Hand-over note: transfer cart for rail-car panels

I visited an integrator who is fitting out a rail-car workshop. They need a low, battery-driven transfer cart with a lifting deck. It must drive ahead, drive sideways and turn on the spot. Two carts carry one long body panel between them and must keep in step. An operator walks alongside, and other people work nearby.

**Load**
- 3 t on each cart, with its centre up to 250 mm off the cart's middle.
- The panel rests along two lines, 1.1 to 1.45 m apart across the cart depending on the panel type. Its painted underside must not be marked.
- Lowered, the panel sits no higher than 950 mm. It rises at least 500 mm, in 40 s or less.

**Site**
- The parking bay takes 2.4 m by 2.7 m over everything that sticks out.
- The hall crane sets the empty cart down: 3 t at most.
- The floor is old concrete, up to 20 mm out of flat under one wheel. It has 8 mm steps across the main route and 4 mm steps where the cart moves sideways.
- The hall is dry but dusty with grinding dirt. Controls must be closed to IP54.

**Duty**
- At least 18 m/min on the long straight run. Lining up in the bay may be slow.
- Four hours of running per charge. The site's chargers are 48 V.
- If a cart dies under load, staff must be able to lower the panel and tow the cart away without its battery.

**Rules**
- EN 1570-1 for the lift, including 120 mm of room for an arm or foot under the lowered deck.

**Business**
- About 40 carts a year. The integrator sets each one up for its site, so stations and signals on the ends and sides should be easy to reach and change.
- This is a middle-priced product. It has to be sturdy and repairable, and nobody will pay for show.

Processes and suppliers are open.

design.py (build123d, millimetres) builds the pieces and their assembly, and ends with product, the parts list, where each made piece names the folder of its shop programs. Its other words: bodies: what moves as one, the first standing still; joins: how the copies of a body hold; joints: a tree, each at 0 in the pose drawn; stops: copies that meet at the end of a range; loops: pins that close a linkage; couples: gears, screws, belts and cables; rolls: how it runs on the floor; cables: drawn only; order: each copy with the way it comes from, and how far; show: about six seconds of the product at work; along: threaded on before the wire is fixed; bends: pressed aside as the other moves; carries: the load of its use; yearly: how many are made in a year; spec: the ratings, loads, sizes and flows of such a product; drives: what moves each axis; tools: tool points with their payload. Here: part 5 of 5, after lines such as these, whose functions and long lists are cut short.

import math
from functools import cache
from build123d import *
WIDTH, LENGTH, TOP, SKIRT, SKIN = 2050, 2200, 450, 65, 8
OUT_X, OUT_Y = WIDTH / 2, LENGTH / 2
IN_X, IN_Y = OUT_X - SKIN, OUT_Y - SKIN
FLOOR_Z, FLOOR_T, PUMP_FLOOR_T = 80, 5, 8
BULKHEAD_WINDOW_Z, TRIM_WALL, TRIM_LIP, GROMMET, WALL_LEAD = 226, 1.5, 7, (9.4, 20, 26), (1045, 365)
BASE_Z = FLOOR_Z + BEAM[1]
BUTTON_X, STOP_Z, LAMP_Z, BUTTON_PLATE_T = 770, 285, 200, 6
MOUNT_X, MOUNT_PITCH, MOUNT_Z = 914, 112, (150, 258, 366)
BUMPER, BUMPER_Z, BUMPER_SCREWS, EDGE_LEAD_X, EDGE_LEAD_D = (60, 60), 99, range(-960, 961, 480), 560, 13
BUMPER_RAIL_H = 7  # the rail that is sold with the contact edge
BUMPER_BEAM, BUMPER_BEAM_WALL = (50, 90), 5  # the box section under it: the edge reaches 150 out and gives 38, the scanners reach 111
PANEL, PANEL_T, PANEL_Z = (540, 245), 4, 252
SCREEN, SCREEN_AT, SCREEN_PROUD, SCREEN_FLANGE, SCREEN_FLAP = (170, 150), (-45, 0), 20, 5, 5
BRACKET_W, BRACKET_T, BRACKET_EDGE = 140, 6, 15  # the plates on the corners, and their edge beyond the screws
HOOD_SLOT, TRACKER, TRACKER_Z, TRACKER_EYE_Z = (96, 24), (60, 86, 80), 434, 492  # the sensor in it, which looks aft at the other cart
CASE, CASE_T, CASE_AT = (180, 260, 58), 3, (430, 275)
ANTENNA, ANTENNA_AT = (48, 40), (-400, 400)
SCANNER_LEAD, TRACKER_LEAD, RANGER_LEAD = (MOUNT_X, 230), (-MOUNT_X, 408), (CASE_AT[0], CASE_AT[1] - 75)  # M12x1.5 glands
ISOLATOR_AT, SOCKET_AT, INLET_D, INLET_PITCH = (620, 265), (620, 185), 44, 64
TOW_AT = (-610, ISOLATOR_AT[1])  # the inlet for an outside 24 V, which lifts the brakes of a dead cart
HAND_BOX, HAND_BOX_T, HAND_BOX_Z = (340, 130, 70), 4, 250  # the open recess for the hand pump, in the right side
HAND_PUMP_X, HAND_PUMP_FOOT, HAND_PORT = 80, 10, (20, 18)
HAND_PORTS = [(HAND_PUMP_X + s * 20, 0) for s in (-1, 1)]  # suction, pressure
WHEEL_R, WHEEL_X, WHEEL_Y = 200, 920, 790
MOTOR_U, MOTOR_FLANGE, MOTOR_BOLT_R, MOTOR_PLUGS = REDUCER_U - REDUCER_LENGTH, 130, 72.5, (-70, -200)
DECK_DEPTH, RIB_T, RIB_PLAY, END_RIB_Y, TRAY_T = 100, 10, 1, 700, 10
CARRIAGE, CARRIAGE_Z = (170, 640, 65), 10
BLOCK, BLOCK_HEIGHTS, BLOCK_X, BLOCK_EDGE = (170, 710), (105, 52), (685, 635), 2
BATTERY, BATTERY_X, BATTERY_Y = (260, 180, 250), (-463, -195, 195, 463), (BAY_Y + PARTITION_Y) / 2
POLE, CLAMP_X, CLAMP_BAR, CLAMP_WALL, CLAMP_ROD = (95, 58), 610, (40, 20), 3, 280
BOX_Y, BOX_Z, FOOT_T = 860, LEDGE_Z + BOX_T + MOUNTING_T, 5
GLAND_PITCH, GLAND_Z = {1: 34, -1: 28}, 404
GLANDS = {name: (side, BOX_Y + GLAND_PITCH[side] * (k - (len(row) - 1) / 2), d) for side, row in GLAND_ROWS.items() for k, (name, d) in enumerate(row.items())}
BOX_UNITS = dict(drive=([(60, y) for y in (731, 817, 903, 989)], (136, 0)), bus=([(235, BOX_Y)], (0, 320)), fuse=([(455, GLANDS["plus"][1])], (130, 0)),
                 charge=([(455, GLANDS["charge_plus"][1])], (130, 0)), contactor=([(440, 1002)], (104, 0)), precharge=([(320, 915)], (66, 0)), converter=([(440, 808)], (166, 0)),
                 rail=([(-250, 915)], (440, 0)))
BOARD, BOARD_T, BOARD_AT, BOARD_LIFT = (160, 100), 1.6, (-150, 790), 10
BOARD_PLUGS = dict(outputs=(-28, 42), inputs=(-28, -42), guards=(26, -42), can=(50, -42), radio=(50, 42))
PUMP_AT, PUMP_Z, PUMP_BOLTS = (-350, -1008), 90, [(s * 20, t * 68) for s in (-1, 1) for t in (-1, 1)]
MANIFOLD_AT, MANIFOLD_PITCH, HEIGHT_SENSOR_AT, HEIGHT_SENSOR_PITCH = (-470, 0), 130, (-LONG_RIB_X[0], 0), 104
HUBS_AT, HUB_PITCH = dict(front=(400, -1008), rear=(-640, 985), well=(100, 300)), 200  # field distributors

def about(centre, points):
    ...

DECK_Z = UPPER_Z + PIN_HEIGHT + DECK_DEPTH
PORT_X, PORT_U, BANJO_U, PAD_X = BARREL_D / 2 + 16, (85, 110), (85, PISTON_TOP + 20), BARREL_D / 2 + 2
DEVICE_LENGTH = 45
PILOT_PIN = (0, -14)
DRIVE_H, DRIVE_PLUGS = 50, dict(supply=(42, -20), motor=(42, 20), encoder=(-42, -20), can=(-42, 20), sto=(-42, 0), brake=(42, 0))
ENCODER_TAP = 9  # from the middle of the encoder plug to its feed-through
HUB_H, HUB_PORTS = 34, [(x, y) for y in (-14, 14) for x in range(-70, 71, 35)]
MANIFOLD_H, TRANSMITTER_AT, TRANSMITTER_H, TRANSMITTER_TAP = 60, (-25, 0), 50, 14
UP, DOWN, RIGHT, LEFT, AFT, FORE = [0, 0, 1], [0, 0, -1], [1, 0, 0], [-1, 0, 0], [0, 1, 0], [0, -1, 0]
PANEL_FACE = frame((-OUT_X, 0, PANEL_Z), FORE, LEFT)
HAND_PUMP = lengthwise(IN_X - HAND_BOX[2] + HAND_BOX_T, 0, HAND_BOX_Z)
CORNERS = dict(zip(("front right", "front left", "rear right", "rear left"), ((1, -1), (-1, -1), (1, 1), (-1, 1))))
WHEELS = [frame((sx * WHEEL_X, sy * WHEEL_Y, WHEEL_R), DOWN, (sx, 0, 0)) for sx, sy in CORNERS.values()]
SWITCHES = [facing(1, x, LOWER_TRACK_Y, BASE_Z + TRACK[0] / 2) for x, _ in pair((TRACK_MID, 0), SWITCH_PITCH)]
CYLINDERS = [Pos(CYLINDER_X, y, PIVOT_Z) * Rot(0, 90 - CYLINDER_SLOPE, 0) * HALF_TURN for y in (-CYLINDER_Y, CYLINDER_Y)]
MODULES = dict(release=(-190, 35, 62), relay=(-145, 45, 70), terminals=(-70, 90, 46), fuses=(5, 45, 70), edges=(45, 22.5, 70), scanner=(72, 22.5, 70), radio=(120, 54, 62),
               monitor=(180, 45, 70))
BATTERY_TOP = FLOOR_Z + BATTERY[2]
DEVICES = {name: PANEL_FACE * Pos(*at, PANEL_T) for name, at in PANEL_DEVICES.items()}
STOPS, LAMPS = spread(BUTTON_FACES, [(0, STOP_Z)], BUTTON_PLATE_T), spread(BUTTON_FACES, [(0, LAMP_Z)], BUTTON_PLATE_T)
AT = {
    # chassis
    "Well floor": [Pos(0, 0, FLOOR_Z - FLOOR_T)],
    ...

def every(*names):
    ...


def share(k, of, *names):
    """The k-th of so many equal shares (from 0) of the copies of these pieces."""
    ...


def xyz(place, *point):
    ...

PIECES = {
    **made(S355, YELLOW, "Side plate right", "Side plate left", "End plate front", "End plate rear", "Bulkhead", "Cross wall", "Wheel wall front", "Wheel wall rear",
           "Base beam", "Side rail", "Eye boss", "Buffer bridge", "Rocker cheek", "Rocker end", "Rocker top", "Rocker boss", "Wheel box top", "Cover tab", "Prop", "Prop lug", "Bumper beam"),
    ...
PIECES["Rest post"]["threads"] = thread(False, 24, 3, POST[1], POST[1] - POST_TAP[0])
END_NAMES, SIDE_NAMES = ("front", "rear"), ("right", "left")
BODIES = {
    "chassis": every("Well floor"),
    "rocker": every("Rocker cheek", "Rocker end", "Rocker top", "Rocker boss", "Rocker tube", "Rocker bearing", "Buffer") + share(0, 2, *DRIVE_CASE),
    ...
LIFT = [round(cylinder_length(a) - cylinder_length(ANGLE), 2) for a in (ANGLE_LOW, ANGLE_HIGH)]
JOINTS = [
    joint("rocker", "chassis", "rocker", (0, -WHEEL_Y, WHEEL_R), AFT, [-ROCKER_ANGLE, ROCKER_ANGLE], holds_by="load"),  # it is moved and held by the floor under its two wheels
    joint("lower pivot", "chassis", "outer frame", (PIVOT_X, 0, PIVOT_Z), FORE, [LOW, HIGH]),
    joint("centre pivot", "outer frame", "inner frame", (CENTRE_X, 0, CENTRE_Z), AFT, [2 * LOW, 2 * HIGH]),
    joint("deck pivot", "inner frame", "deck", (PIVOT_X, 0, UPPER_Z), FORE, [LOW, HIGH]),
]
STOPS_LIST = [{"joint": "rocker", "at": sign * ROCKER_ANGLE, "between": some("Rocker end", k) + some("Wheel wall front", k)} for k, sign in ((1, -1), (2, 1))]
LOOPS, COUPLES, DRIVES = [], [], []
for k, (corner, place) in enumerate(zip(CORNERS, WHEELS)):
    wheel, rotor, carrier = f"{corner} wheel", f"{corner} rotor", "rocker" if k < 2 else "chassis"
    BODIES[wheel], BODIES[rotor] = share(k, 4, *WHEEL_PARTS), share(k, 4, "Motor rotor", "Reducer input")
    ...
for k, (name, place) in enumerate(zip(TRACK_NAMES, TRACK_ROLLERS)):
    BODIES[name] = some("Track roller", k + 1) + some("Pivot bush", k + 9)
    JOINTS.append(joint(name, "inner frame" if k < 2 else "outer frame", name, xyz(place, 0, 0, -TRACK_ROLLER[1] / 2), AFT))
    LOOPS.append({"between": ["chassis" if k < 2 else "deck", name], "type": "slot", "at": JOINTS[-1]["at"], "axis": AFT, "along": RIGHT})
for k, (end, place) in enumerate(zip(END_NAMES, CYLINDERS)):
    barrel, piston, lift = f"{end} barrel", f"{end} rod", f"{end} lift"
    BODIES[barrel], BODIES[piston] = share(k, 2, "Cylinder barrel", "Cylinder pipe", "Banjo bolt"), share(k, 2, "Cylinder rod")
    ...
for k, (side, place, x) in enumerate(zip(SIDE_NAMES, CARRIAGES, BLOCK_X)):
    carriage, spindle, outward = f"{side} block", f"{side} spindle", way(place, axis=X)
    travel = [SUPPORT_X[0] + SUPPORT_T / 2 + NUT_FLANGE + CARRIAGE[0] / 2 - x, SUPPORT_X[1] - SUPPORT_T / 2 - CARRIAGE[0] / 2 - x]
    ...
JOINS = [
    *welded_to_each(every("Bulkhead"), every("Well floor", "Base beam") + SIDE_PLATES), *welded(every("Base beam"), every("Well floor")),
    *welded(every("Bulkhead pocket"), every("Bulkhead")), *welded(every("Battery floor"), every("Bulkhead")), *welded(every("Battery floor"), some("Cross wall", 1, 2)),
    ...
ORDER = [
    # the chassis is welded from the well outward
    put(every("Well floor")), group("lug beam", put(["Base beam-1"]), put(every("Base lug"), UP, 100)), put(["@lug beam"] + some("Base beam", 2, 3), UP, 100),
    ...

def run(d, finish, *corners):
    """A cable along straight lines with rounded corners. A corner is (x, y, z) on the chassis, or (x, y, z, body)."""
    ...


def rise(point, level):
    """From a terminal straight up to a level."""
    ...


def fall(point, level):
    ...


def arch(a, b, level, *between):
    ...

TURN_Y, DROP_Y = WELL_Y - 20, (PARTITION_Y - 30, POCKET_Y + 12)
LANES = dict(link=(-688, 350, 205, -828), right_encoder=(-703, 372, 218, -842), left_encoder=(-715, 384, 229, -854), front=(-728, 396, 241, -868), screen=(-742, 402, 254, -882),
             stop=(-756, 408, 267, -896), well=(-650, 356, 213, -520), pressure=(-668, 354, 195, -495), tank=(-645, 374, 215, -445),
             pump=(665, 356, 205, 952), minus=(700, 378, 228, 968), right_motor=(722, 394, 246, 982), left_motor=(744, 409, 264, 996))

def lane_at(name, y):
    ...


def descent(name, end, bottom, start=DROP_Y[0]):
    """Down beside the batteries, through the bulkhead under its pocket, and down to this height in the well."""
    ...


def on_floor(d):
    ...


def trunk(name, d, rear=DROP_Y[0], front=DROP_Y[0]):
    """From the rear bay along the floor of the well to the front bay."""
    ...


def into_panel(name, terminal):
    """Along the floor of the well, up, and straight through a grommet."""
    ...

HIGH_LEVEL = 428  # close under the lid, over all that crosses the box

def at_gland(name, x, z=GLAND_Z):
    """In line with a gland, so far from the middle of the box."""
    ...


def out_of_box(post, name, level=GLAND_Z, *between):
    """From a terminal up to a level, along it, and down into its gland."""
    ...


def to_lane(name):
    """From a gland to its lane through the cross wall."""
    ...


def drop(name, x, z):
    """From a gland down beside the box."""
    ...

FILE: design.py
def drive_plug(k, name):
    return (*about(BOX_UNITS["drive"][0][k], [DRIVE_PLUGS[name]])[0], BOX_Z + DRIVE_H)

def encoder_tap(k):
    """The feed-through of a drive's encoder plug, beside the motor's cable."""
    x, y, z = drive_plug(k, "encoder")
    return x, y - ENCODER_TAP, z


def bus_post(side, k):
    return (*about(BOX_UNITS["bus"][0][0], [(side * 15, k * 43.5)])[0], BOX_Z + 48)


def unit_post(name, x, y, height):
    return (*about(BOX_UNITS[name][0][0], [(x, y)])[0], BOX_Z + height)


def module_post(name, x, side):
    return unit_post("rail", MODULES[name][0] + x, side * 34, 40)


def from_terminals(x, name):
    post = module_post("terminals", x, -1)
    return out_of_box(post, name, GLAND_Z, (post[0], GLANDS[name][1]))


def board_post(plug):
    return (*about(BOARD_AT, [BOARD_PLUGS[plug]])[0], BOX_Z + BOARD_LIFT + BOARD_T + 8)


def hub_port(name, k):
    return (*about(HUBS_AT[name], [HUB_PORTS[k]])[0], FLOOR_Z + HUB_H)


def pole(end, k):
    return (sorted(x + s * POLE[0] for x in BATTERY_X for s in (-1, 1))[k], end * (BATTERY_Y + POLE[1]), BATTERY_TOP + 20)


def motor_lead(k, plug):
    """The last corner and the end of a motor's power (0) or encoder (1) cable."""
    body = "rocker" if k < 2 else "chassis"
    return [(*xyz(WHEELS[k], -82, 0, MOTOR_U + MOTOR_PLUGS[plug] - back), body) for back in (80, 40)]


def device_lead(place, length=38):
    return [xyz(place, 0, 0, -DEVICE_LENGTH - back) for back in (0, length)]


def inlet_stud(at, side, back=0):
    return at[0] + side * 12, OUT_Y - 54 - back, at[1]


def cylinder_hose(k, port, d):
    side, body = 2 * k - 1, f"{END_NAMES[k]} barrel"
    start = xyz(CYLINDERS[k], PORT_X, 0, PORT_U[port])
    foot = (MANIFOLD_AT[0] + 50 * port - 25, side * 35, FLOOR_Z + MANIFOLD_H)
    return run(d, HOSE, (start[0], start[1] - side * 18, start[2], body), (start[0], side * 56, start[2], body), (foot[0], side * 50, foot[2] + 150), *fall(foot, foot[2] + 70))


RED, BLACK_LEAD, ORANGE, GREEN, SIGNAL, HOSE = "red rubber", "black rubber", "#d9661a rubber", "#2f7d3a rubber", "#55585c rubber", "black rubber"
PUMP_TOP = FLOOR_Z + PUMP_Z
PUMP_BOW = [(925, TURN_Y, LANES["pump"][2]), (980, 370, 285), (990, 290, 338), (990, 170, 372)]

POLE_Y, MANIFOLD_PORT_Z = BATTERY_Y + POLE[1], FLOOR_Z + 32

# Rail 48 V, insulated from the frame: eight 6 V 200 Ah blocks in series -> fuse 200 A, beside the plus pole -> isolator -> contactor -> bus block; 35 mm2 cables.
#   From the bus block: four servo drives (21 A each, 42 A peak; 2 x 4 mm2, fused 30 A) and the pump motor (45 A at the relief valve; 2 x 10 mm2, fused 63 A),
#   which has its own start contactor. Ahead of the contactor: the converter, fused 10 A. Behind the main fuse: charge fuse 50 A -> charge socket; 10 mm2.
#   Across the contactor: the precharge unit, which fills the drives' capacitors with 4.8 A at most; only then does its ready contact feed the contactor's coil.
# Rail 24 V: converter, 10 A -> branch fuses -> terminal block; about 8.0 A in all. No branch is fused above its thinnest core, contact or track:
#   1 board and signal lamps, 2 A; 2 screen and panel lamp, 1 A; 3 the four safety units with their loops and buttons, 1 A; 4 radio, 1 A; 5 scanners and sensors, 2 A;
#   and through the safety relay's 6 A contacts: 6 brakes, 4 A; 7 safe torque off, 1 A; 8 precharge unit, contactor, pump contactor and lowering valve, 2 A.
# Wheel motors and their brakes (24 V 0.8 A each): servo drives 1 to 4, orange cables. Encoders: the same drives and on to the speed monitor, green cables. Drives: CAN from the board.
# Pump contactor, lowering valve, front lamps: board outputs, through the front distributor. Rear lamps: board output, through the rear distributor.
# Height sensor, pressure transmitter and two proximity switches: board inputs, through the well distributor.
# Range sensor and the charge socket's pilot contact, which bars travel while a charger is plugged in: board inputs, through the rear distributor.
# Tracking sensor, which reads where the other cart stands: through the rear distributor to the screen's RS-485 pair on the terminal block.
# Stop circuit: the two 8k2 contact edges go to the edge evaluator, and the rear scanner's two outputs to the scanner relay. The contacts of these two, of the radio, of the
#   speed monitor, of the release relay and of the five stop buttons are closed in use and lie in series in both channels of the safety relay; each has its own cores through the distributors.
#   The panel's stop button, start button (the reset), key switch and lift switch have their own cable, 16 x 0.34 mm2. The contactor's mirror contact is in the reset loop.
#   A stop takes the torque off in two ways, closes the brakes and shuts the lowering valve, and a welded contactor bars the next start.
# Creep: a side of the cart advances only if the right and the left wheel of an axle run differently. The speed monitor reads all four encoders by itself, and takes two
#   contacts of the radio receiver, which are closed only while the operator holds the remote's spring-centred stick for sideways travel and turning.
#   Stick held: the wheels may differ, but then none may pass 2.4 m/min. Stick let go for 0.3 s: they must keep in step, within 1 percent, and 5 mm at rest.
#   Otherwise, or if an encoder fails or the two contacts disagree, it opens the stop circuit, whatever the board asks. In tandem, the one stick works both carts' receivers.
# Ahead: the front scanner's two outputs go to the speed monitor, in the sheaths of the radio's cables. While its field is broken the board holds 6 m/min forward;
#   if a wheel still passes 7 m/min after 1 s, the monitor opens the stop circuit.
# Backing off: while the key is held against its spring, two of its contacts bridge edge evaluator and scanner relay, one in each channel, so that the relay can be reset;
#   the stop buttons, the speed monitor and the radio's stop stay in force. A third contact tells the board, which also reads each edge, the rear scanner's warning field and the front scanner's outputs. It then flashes
#   the lamps, bars the lift, and allows 1 m/min, only away from what has tripped. A key that is held at switch-on, or for over a minute, bars travel.
# Towing a dead cart: an outside 24 V at the tow socket pulls in the release relay. That opens the stop circuit, and changes the four brakes over from the drives'
#   outputs to the socket (3.2 A, fused 4 A). It needs neither battery, converter nor board; the reducers run backward, and pulling the plug closes the brakes.
# Hold to run: the coils of pump contactor and lowering valve get their plus only through the raise or lower contact of the lift switch, or of the radio receiver beside it.
#   The board switches their minus, and only while the switch's second contact (by the screen) or the radio's message asks the same. It reads both ends of each coil:
#   a stuck contact, a shorted output or a core on 0 V moves nothing by itself, and bars the next move.
# Panel lamp, mode selector and the key's on contact: the screen's terminals, and its cable to the terminal block.
# Radio: a coaxial lead to the antenna outside the rear end.
# Oil: power unit -> manifold -> burst valves -> both piston sides; the rod sides return through the manifold to the tank. The deck sinks by its weight.
#   The hand pump draws from the return gallery and feeds the pressure gallery; its release valve lets the deck down without power, from beside the cart.
# Cores that share a sheath are one cable here, hoses and the draw wire stand among them, and plugs, lugs, cable ties and the 150 mm of slack behind the end buttons and lamps are left out
CABLES = [
    *[run(11, BLACK_LEAD, *arch(pole(end, k), pole(end, k + 1), BATTERY_TOP + 56)) for end in (-1, 1) for k in (1, 3, 5)],
    run(11, RED, *rise(pole(1, 0), 400), (LANES["link"][0], POLE_Y, 400), *trunk("link", 11)[1:-1], (LANES["link"][0], -POLE_Y, 400), *fall(pole(-1, 0), 400)),
    run(11, RED, *out_of_box(unit_post("fuse", 40, 0, 46), "plus"), at_gland("plus", 640), (640, POLE_Y, GLAND_Z), *fall(pole(1, 7), GLAND_Z)),
    run(11, BLACK_LEAD, *out_of_box(bus_post(1, -2), "minus", HIGH_LEVEL), *to_lane("minus"), *trunk("minus", 11, front=POLE_Y)[:-1], (LANES["minus"][0], -POLE_Y, 400), *fall(pole(-1, 7), 400)),
    run(11, RED, *out_of_box(unit_post("fuse", -40, 0, 46), "isolator_in", 406, (415, GLANDS["isolator_in"][1])), *drop("isolator_in", 632, ISOLATOR_AT[1]), inlet_stud(ISOLATOR_AT, 1)),
    run(11, RED, *out_of_box(unit_post("contactor", 27, 0, 54), "isolator_out", 410), at_gland("isolator_out", 626), inlet_stud(ISOLATOR_AT, -1, 38), inlet_stud(ISOLATOR_AT, -1)),
    run(11, RED, *arch(unit_post("contactor", -27, 0, 54), bus_post(1, 3), 412)),
    run(8, RED, *arch(unit_post("fuse", -40, 0, 46), unit_post("charge", -40, 0, 46), 393)),
    run(8, RED, *out_of_box(unit_post("charge", 40, 0, 46), "charge_plus"), *drop("charge_plus", 632, SOCKET_AT[1]), inlet_stud(SOCKET_AT, 1)),
    run(8, BLACK_LEAD, *out_of_box(bus_post(1, 2), "charge_minus", HIGH_LEVEL), at_gland("charge_minus", 612), at_gland("charge_minus", 608, SOCKET_AT[1]), inlet_stud(SOCKET_AT, -1)),
    # the pump's cable swings up under the right side rail, over the hand pump's box
    run(14, BLACK_LEAD, *out_of_box(bus_post(1, -3), "pump", HIGH_LEVEL), *to_lane("pump"), *descent("pump", 1, 0)[:3], *PUMP_BOW, *[(x, -y, z) for x, y, z in PUMP_BOW[::-1]],
        *descent("pump", -1, 0)[2::-1], lane_at("pump", -985), *fall((PUMP_AT[0] + 190, PUMP_AT[1] + 12, PUMP_TOP + 105), 356)),
    *[run(9, BLACK_LEAD, *arch(drive_plug(k, "supply"), bus_post(-1, 2 * k - 3), 402)) for k in range(4)],
    run(5, RED, *arch(unit_post("contactor", 27, 0, 54), unit_post("converter", -60, 28, 46), 391, (440, 950), (380, 935))),
    run(5, BLACK_LEAD, *arch(bus_post(1, 0), unit_post("converter", -60, 12, 46), 387)),
    run(4, RED, *arch(unit_post("contactor", 27, 0, 54), unit_post("precharge", 0, 15, 38), 388, (435, 965), (320, 965))),
    run(4, RED, *arch(unit_post("precharge", -14, 15, 38), bus_post(1, 1), 385)),
    run(4, SIGNAL, *arch(unit_post("precharge", 14, 15, 38), unit_post("contactor", -36, -26, 30), 378)),
    run(7, SIGNAL, *arch(unit_post("converter", -60, -20, 46), module_post("fuses", 12, -1), 414, (170, 862), (-170, 862))),
    run(5, SIGNAL, *arch(unit_post("contactor", -30, 26, 30), module_post("relay", 0, 1), 378, (370, 1036), (-395, 1036))),
    # motors and encoders
    run(11, ORANGE, *out_of_box(drive_plug(0, "motor"), "right_motor", HIGH_LEVEL, (210, GLANDS["right_motor"][1])), *to_lane("right_motor"), *trunk("right_motor", 11),
        lane_at("right_motor", -WHEEL_Y), (400, -WHEEL_Y, 410), *motor_lead(0, 0)),
    run(11, ORANGE, *out_of_box(drive_plug(1, "motor"), "left_motor", HIGH_LEVEL), *to_lane("left_motor"), *trunk("left_motor", 11), lane_at("left_motor", -850), (-400, -850, 410), *motor_lead(1, 0)),
    *[run(11, ORANGE, *out_of_box(drive_plug(k, "motor"), name, HIGH_LEVEL), *drop(name, 625, 282), at_gland(name, 435, 282), *motor_lead(k, 0))
      for k, name in ((2, "rear_right_motor"), (3, "rear_left_motor"))],
    run(7, GREEN, *out_of_box(drive_plug(0, "encoder"), "right_encoder", HIGH_LEVEL), *to_lane("right_encoder"), *trunk("right_encoder", 7),
        lane_at("right_encoder", -735), (-620, -735, 390), (270, -735, 400), *motor_lead(0, 1)),
    run(7, GREEN, *out_of_box(drive_plug(1, "encoder"), "left_encoder", HIGH_LEVEL), *to_lane("left_encoder"), *trunk("left_encoder", 7),
        lane_at("left_encoder", -WHEEL_Y), (-270, -WHEEL_Y, 400), *motor_lead(1, 1)),
    run(7, GREEN, *out_of_box(drive_plug(2, "encoder"), "rear_right_encoder", HIGH_LEVEL), *drop("rear_right_encoder", 610, 240), (305, 895, 240), (305, 860, 282), *motor_lead(2, 1)),
    run(7, GREEN, *out_of_box(drive_plug(3, "encoder"), "rear_left_encoder", HIGH_LEVEL), *drop("rear_left_encoder", 610, 262), at_gland("rear_left_encoder", 305, 262), *motor_lead(3, 1)),
    # in the control box
    *[run(5, SIGNAL, *arch(drive_plug(k, name), drive_plug(k + 1, name), level, (x, drive_plug(k, name)[1] + 43)))
      for name, x, level in (("can", 45, 392), ("sto", -12, 388), ("brake", 66, 388)) for k in range(3)],
    run(5, SIGNAL, *arch(module_post("relay", -15, 1), drive_plug(3, "sto"), 388, (-410, 1000), (-40, 1000))),
    run(6, SIGNAL, *arch(module_post("release", 0, -1), drive_plug(0, "brake"), 391, (-440, 722), (45, 722))),
    run(5, SIGNAL, *arch(board_post("can"), drive_plug(0, "can"), 400)),
    run(8, SIGNAL, *arch(board_post("outputs"), module_post("terminals", 38, -1), 390, (-255, 832))),
    run(8, SIGNAL, *arch(board_post("inputs"), module_post("terminals", 10, -1), 390, (-310, 748))),
    run(5, SIGNAL, *arch(board_post("guards"), module_post("terminals", 24, -1), 390, (-150, 790), (-296, 790))),
    run(5, SIGNAL, *arch(board_post("radio"), module_post("radio", 15, -1), 390)),
    *[run(d, SIGNAL, *arch(module_post(name, x, 1), module_post("terminals", post, 1), level)) for name, x, post, d, level in (("relay", 10, -33, 5, 380), ("fuses", 5, 35, 7, 384))],
    run(4, SIGNAL, *arch(module_post("release", 12, -1), module_post("relay", 16, -1), 375, (-428, 855), (-379, 855))),
    *[run(5, SIGNAL, *arch(module_post(name, 0, 1), module_post("terminals", post, 1), 378, (module_post(name, 0, 1)[0], y), (module_post("terminals", post, 1)[0], y)))
      for name, post, y in (("edges", 22, 982), ("scanner", 10, 991), ("radio", -2, 1000))],
    # speed monitor: from each drive's encoder plug, from the radio's creep contacts, and to the safety relay with its 24 V and its two contacts
    *[run(5, GREEN, *arch(encoder_tap(k), post, 407, (post[0], encoder_tap(k)[1]))) for k, post in enumerate(module_post("monitor", x, -1) for x in (-15, 0))],
    *[run(5, GREEN, *arch(encoder_tap(k), module_post("monitor", 15, side), 400)) for k, side in ((2, -1), (3, 1))],
    run(4, SIGNAL, *arch(module_post("radio", 15, 1), module_post("monitor", -15, 1), 378)),
    run(5, SIGNAL, *arch(module_post("monitor", 0, 1), module_post("relay", -8, 1), 396, *[(module_post(name, x, 1)[0], 985) for name, x in (("monitor", 0), ("relay", -8))])),
    # tow socket and antenna
    run(7, SIGNAL, *out_of_box(module_post("release", 0, 1), "tow"), *drop("tow", -TOW_AT[0], TOW_AT[1]), inlet_stud(TOW_AT, 0)),
    run(4, BLACK_LEAD, *out_of_box(unit_post("rail", MODULES["radio"][0], 0, MODULES["radio"][2]), "antenna", GLAND_Z, (-130, GLANDS["antenna"][1])), at_gland("antenna", 600),
        *[(x, y, ANTENNA_AT[1]) for x, y in ((-600, IN_Y - 25), (ANTENNA_AT[0], IN_Y - 25), (ANTENNA_AT[0], IN_Y - 4))]),
    # trunk cables to the distributors and the panel
    run(9, SIGNAL, *from_terminals(-22, "front"), *to_lane("front"), *trunk("front", 9), lane_at("front", -955), (330, -955, 396), (330, -955, 260), (330, -994, 190), hub_port("front", 5)),
    run(9, SIGNAL, *from_terminals(-38, "screen"), *to_lane("screen"), *descent("screen", 1, on_floor(9)), *into_panel("screen", xyz(PANEL_FACE, *SCREEN_AT, PANEL_T - 36))),
    run(9, SIGNAL, *out_of_box(module_post("relay", -10, -1), "stop"), *to_lane("stop"), *descent("stop", 1, on_floor(9)), *into_panel("stop", device_lead(DEVICES["stop"])[0])),
    run(9, SIGNAL, *from_terminals(-6, "well"), *to_lane("well"), *descent("well", 1, 150), (30, TURN_Y, 150), *fall(hub_port("well", 5), 150)),
    run(9, SIGNAL, *out_of_box(module_post("terminals", -18, 1), "rear", GLAND_Z, (-400, GLANDS["rear"][1])), at_gland("rear", 640), *fall(hub_port("rear", 2), 220)),
    *[run(4, SIGNAL, *device_lead(DEVICES[name], back), *[xyz(DEVICES["stop"], *at, -DEVICE_LENGTH - z) for z in (back, 0)])
      for name, at, back in (("start", (-3, -7), 34), ("key", (-7, 0), 34), ("lift", (5, -6), 22))],
    *[run(4, SIGNAL, *device_lead(DEVICES[name] * Pos(-6, 0), back), *[xyz(PANEL_FACE, SCREEN_AT[0] + 50, y, z) for z in (PANEL_T - DEVICE_LENGTH - back, PANEL_T - 36)])
      for name, y, back in (("lift", -39, 26), ("key", -20, 22), ("mode", 25, 26), ("lamp", 53, 26))],
    # front distributor
    run(5, SIGNAL, *device_lead(STOPS[1], 67), *fall(hub_port("front", 9), STOP_Z)),
    run(5, SIGNAL, *device_lead(LAMPS[1], 39), *fall(hub_port("front", 4), LAMP_Z)),
    run(5, SIGNAL, *device_lead(STOPS[0]), (-720, -1023, STOP_Z), (-660, -1072, 300), (365, -1072, 300), *fall(hub_port("front", 1), 300)),
    run(5, SIGNAL, *device_lead(LAMPS[0]), (-715, -1023, LAMP_Z), (-700, -1072, 288), (330, -1072, 288), *fall(hub_port("front", 0), 288)),
    run(5, SIGNAL, *[(-MOUNT_X, -y, SCANNER_LEAD[1]) for y in (OUT_Y + BRACKET_T, WALL_LEAD[0])], *[(x, -WALL_LEAD[0], WALL_LEAD[1]) for x in (-MOUNT_X, 435)],
        (435, -WALL_LEAD[0], 325), *fall(hub_port("front", 8), 325)),
    run(5, SIGNAL, (EDGE_LEAD_X, -OUT_Y - BUMPER_BEAM[1] - BUMPER_RAIL_H, BUMPER_Z), (EDGE_LEAD_X, -1050, BUMPER_Z), (EDGE_LEAD_X, -1050, 150), *fall(hub_port("front", 3), 150)),
    run(5, SIGNAL, *arch((PUMP_AT[0], PUMP_AT[1] - 30, PUMP_TOP + 105), hub_port("front", 2), 312, (330, -1045))),
    run(5, SIGNAL, *arch((PUMP_AT[0] + 225, PUMP_AT[1] - 12, PUMP_TOP + 105), hub_port("front", 6), 298, (300, -1008))),
    # rear distributor
    run(5, SIGNAL, *device_lead(STOPS[3], 62), *fall(hub_port("rear", 5), STOP_Z)),
    run(5, SIGNAL, *device_lead(LAMPS[3], 90), *fall(hub_port("rear", 0), LAMP_Z)),
    run(5, SIGNAL, *device_lead(STOPS[2]), (715, 1023, STOP_Z), (715, 1023, 136), (-500, 1023, 136), *fall(hub_port("rear", 9), 136)),
    run(5, SIGNAL, *device_lead(LAMPS[2], 90), (700, 971, LAMP_Z), (700, 971, 140), *fall(hub_port("rear", 4), 140)),
    run(5, SIGNAL, (-EDGE_LEAD_X, OUT_Y + BUMPER_BEAM[1] + BUMPER_RAIL_H, BUMPER_Z), (-EDGE_LEAD_X, 1045, BUMPER_Z), (-EDGE_LEAD_X, 1045, 168), *fall(hub_port("rear", 7), 168)),
    run(5, SIGNAL, (-MOUNT_X, OUT_Y + 50, TRACKER_Z), *[(-MOUNT_X, y, TRACKER_LEAD[1]) for y in (OUT_Y + 50, WALL_LEAD[0])],
        (-MOUNT_X, *WALL_LEAD), (-675, *WALL_LEAD), *fall(hub_port("rear", 6), WALL_LEAD[1])),
    run(5, SIGNAL, *[(MOUNT_X, y, SCANNER_LEAD[1]) for y in (OUT_Y + BRACKET_T, WALL_LEAD[0])], (MOUNT_X, *WALL_LEAD), (690, *WALL_LEAD),
        (690, WALL_LEAD[0], on_floor(5)), (690, 920, on_floor(5)), (-675, 920, on_floor(5)), (-675, 920, 150), *fall(hub_port("rear", 1), 150)),
    run(5, SIGNAL, (CASE_AT[0], OUT_Y + 42, CASE_AT[1] - 25), *[(CASE_AT[0], y, RANGER_LEAD[1]) for y in (OUT_Y + 42, 1066)], (CASE_AT[0], 1066, 150), (-605, 1066, 150), *fall(hub_port("rear", 8), 150)),
    run(5, SIGNAL, *[(SOCKET_AT[0], OUT_Y - DEVICE_LENGTH - back, SOCKET_AT[1] + PILOT_PIN[1]) for back in (0, 22)], (SOCKET_AT[0], 1033, 120), (560, 940, 120), (-500, 940, 120), (-590, 935, 155),
        *fall(hub_port("rear", 3), 155)),
    # well distributor
    *[run(5, SIGNAL, xyz(place, 0, 0, 36), xyz(place, 0, 0, 55), (*xyz(place, 0, 0, 55)[:2], z), (400, xyz(place, 0, 0, 55)[1], z), *fall(hub_port("well", port), 140)) for place, z, port in zip(SWITCHES, (185, 172), (9, 8))],
    run(5, SIGNAL, *rise(xyz(AT["Pressure transmitter"][0], 0, 0, TRANSMITTER_H), 200), (-420, 0, 200), (-400, 0, 150), (-400, 240, 150), (65, 240, 150), *fall(hub_port("well", 1), 150)),
    run(5, SIGNAL, (HEIGHT_SENSOR_AT[0] + 80, 0, FLOOR_Z + 40), (-180, 0, FLOOR_Z + 40), (-180, 200, 140), *fall(hub_port("well", 0), 140)),
    run(1, "steel", (*HEIGHT_SENSOR_AT, FLOOR_Z + 90), (*HEIGHT_SENSOR_AT, DECK_Z - DECK_DEPTH, "deck")),  # the sensor's draw wire
    # pressure and return hoses
    *[run(13, HOSE, *rise((PUMP_AT[0] + x, PUMP_AT[1] + 25, PUMP_TOP + 78), LANES[name][1]), lane_at(name, PUMP_AT[1] + 25), *descent(name, -1, MANIFOLD_PORT_Z),
          (LANES[name][3], -52, MANIFOLD_PORT_Z)) for x, name in ((-20, "pressure"), (20, "tank"))],
    *[run(10, HOSE, xyz(HAND_PUMP, *port, -HAND_PORT[1]), (885, port[0], HAND_BOX_Z), (885, port[0], BASE_Z + 7), (450, port[0], BASE_Z + 7), (360, y, on_floor(10)), (-320, y, on_floor(10)),
          (LANES[name][3], y, MANIFOLD_PORT_Z), (LANES[name][3], 52, MANIFOLD_PORT_Z)) for port, name, y in zip(HAND_PORTS, ("tank", "pressure"), (95, 125))],
    *[cylinder_hose(k, port, d) for k in (0, 1) for port, d in ((0, 13), (1, 10))],
]

product = {
    "name": "Heavy load transfer cart, 3 t, omnidirectional, with scissor lift",
    "yearly": 40,
    "pieces": PIECES,
    "bodies": BODIES,
    "joins": JOINS,
    "joints": JOINTS,
    "stops": STOPS_LIST,
    "loops": LOOPS,
    "couples": COUPLES,
    "drives": DRIVES,
    "bends": [[a, b] for a, b in zip(every("Buffer"), every("Buffer bridge"))],
    # it also runs sideways and turns on the spot, by the speeds of its four wheels
    "rolls": {"along": AFT, "wheels": [[f"{corner} wheel", *share(k, 4, "Roller")] for k, corner in enumerate(CORNERS)]},
    # the load lies on the two upper blocks, not on the plate
    "tools": [{"on": "Deck plate-1", "at": [0, 0, DECK_Z + CARRIAGE_Z + sum(BLOCK_HEIGHTS)], "payload_kg": 3000}],
    "carries": [{"on": every("Upper block"), "newtons": 29430}],
    "cables": CABLES,
    "order": ORDER,
    "show": [{"move": {"front lift": LIFT[0]}, "seconds": 1.2}, {"move": {"right block": 100, "left block": 100}, "seconds": 0.6}, {"move": {"roll": 900}, "seconds": 1.5},
             {"move": {"front lift": LIFT[1]}, "seconds": 1.8}, {"move": {"roll": 0}, "seconds": 1.5}, {"move": {"front lift": 0, "right block": 0, "left block": 0}, "seconds": 0.8}],
    "spec": {"grams": 2_800_000,
             "size": [WIDTH, None, None], "volts": 48, "run_hours": 4},
}
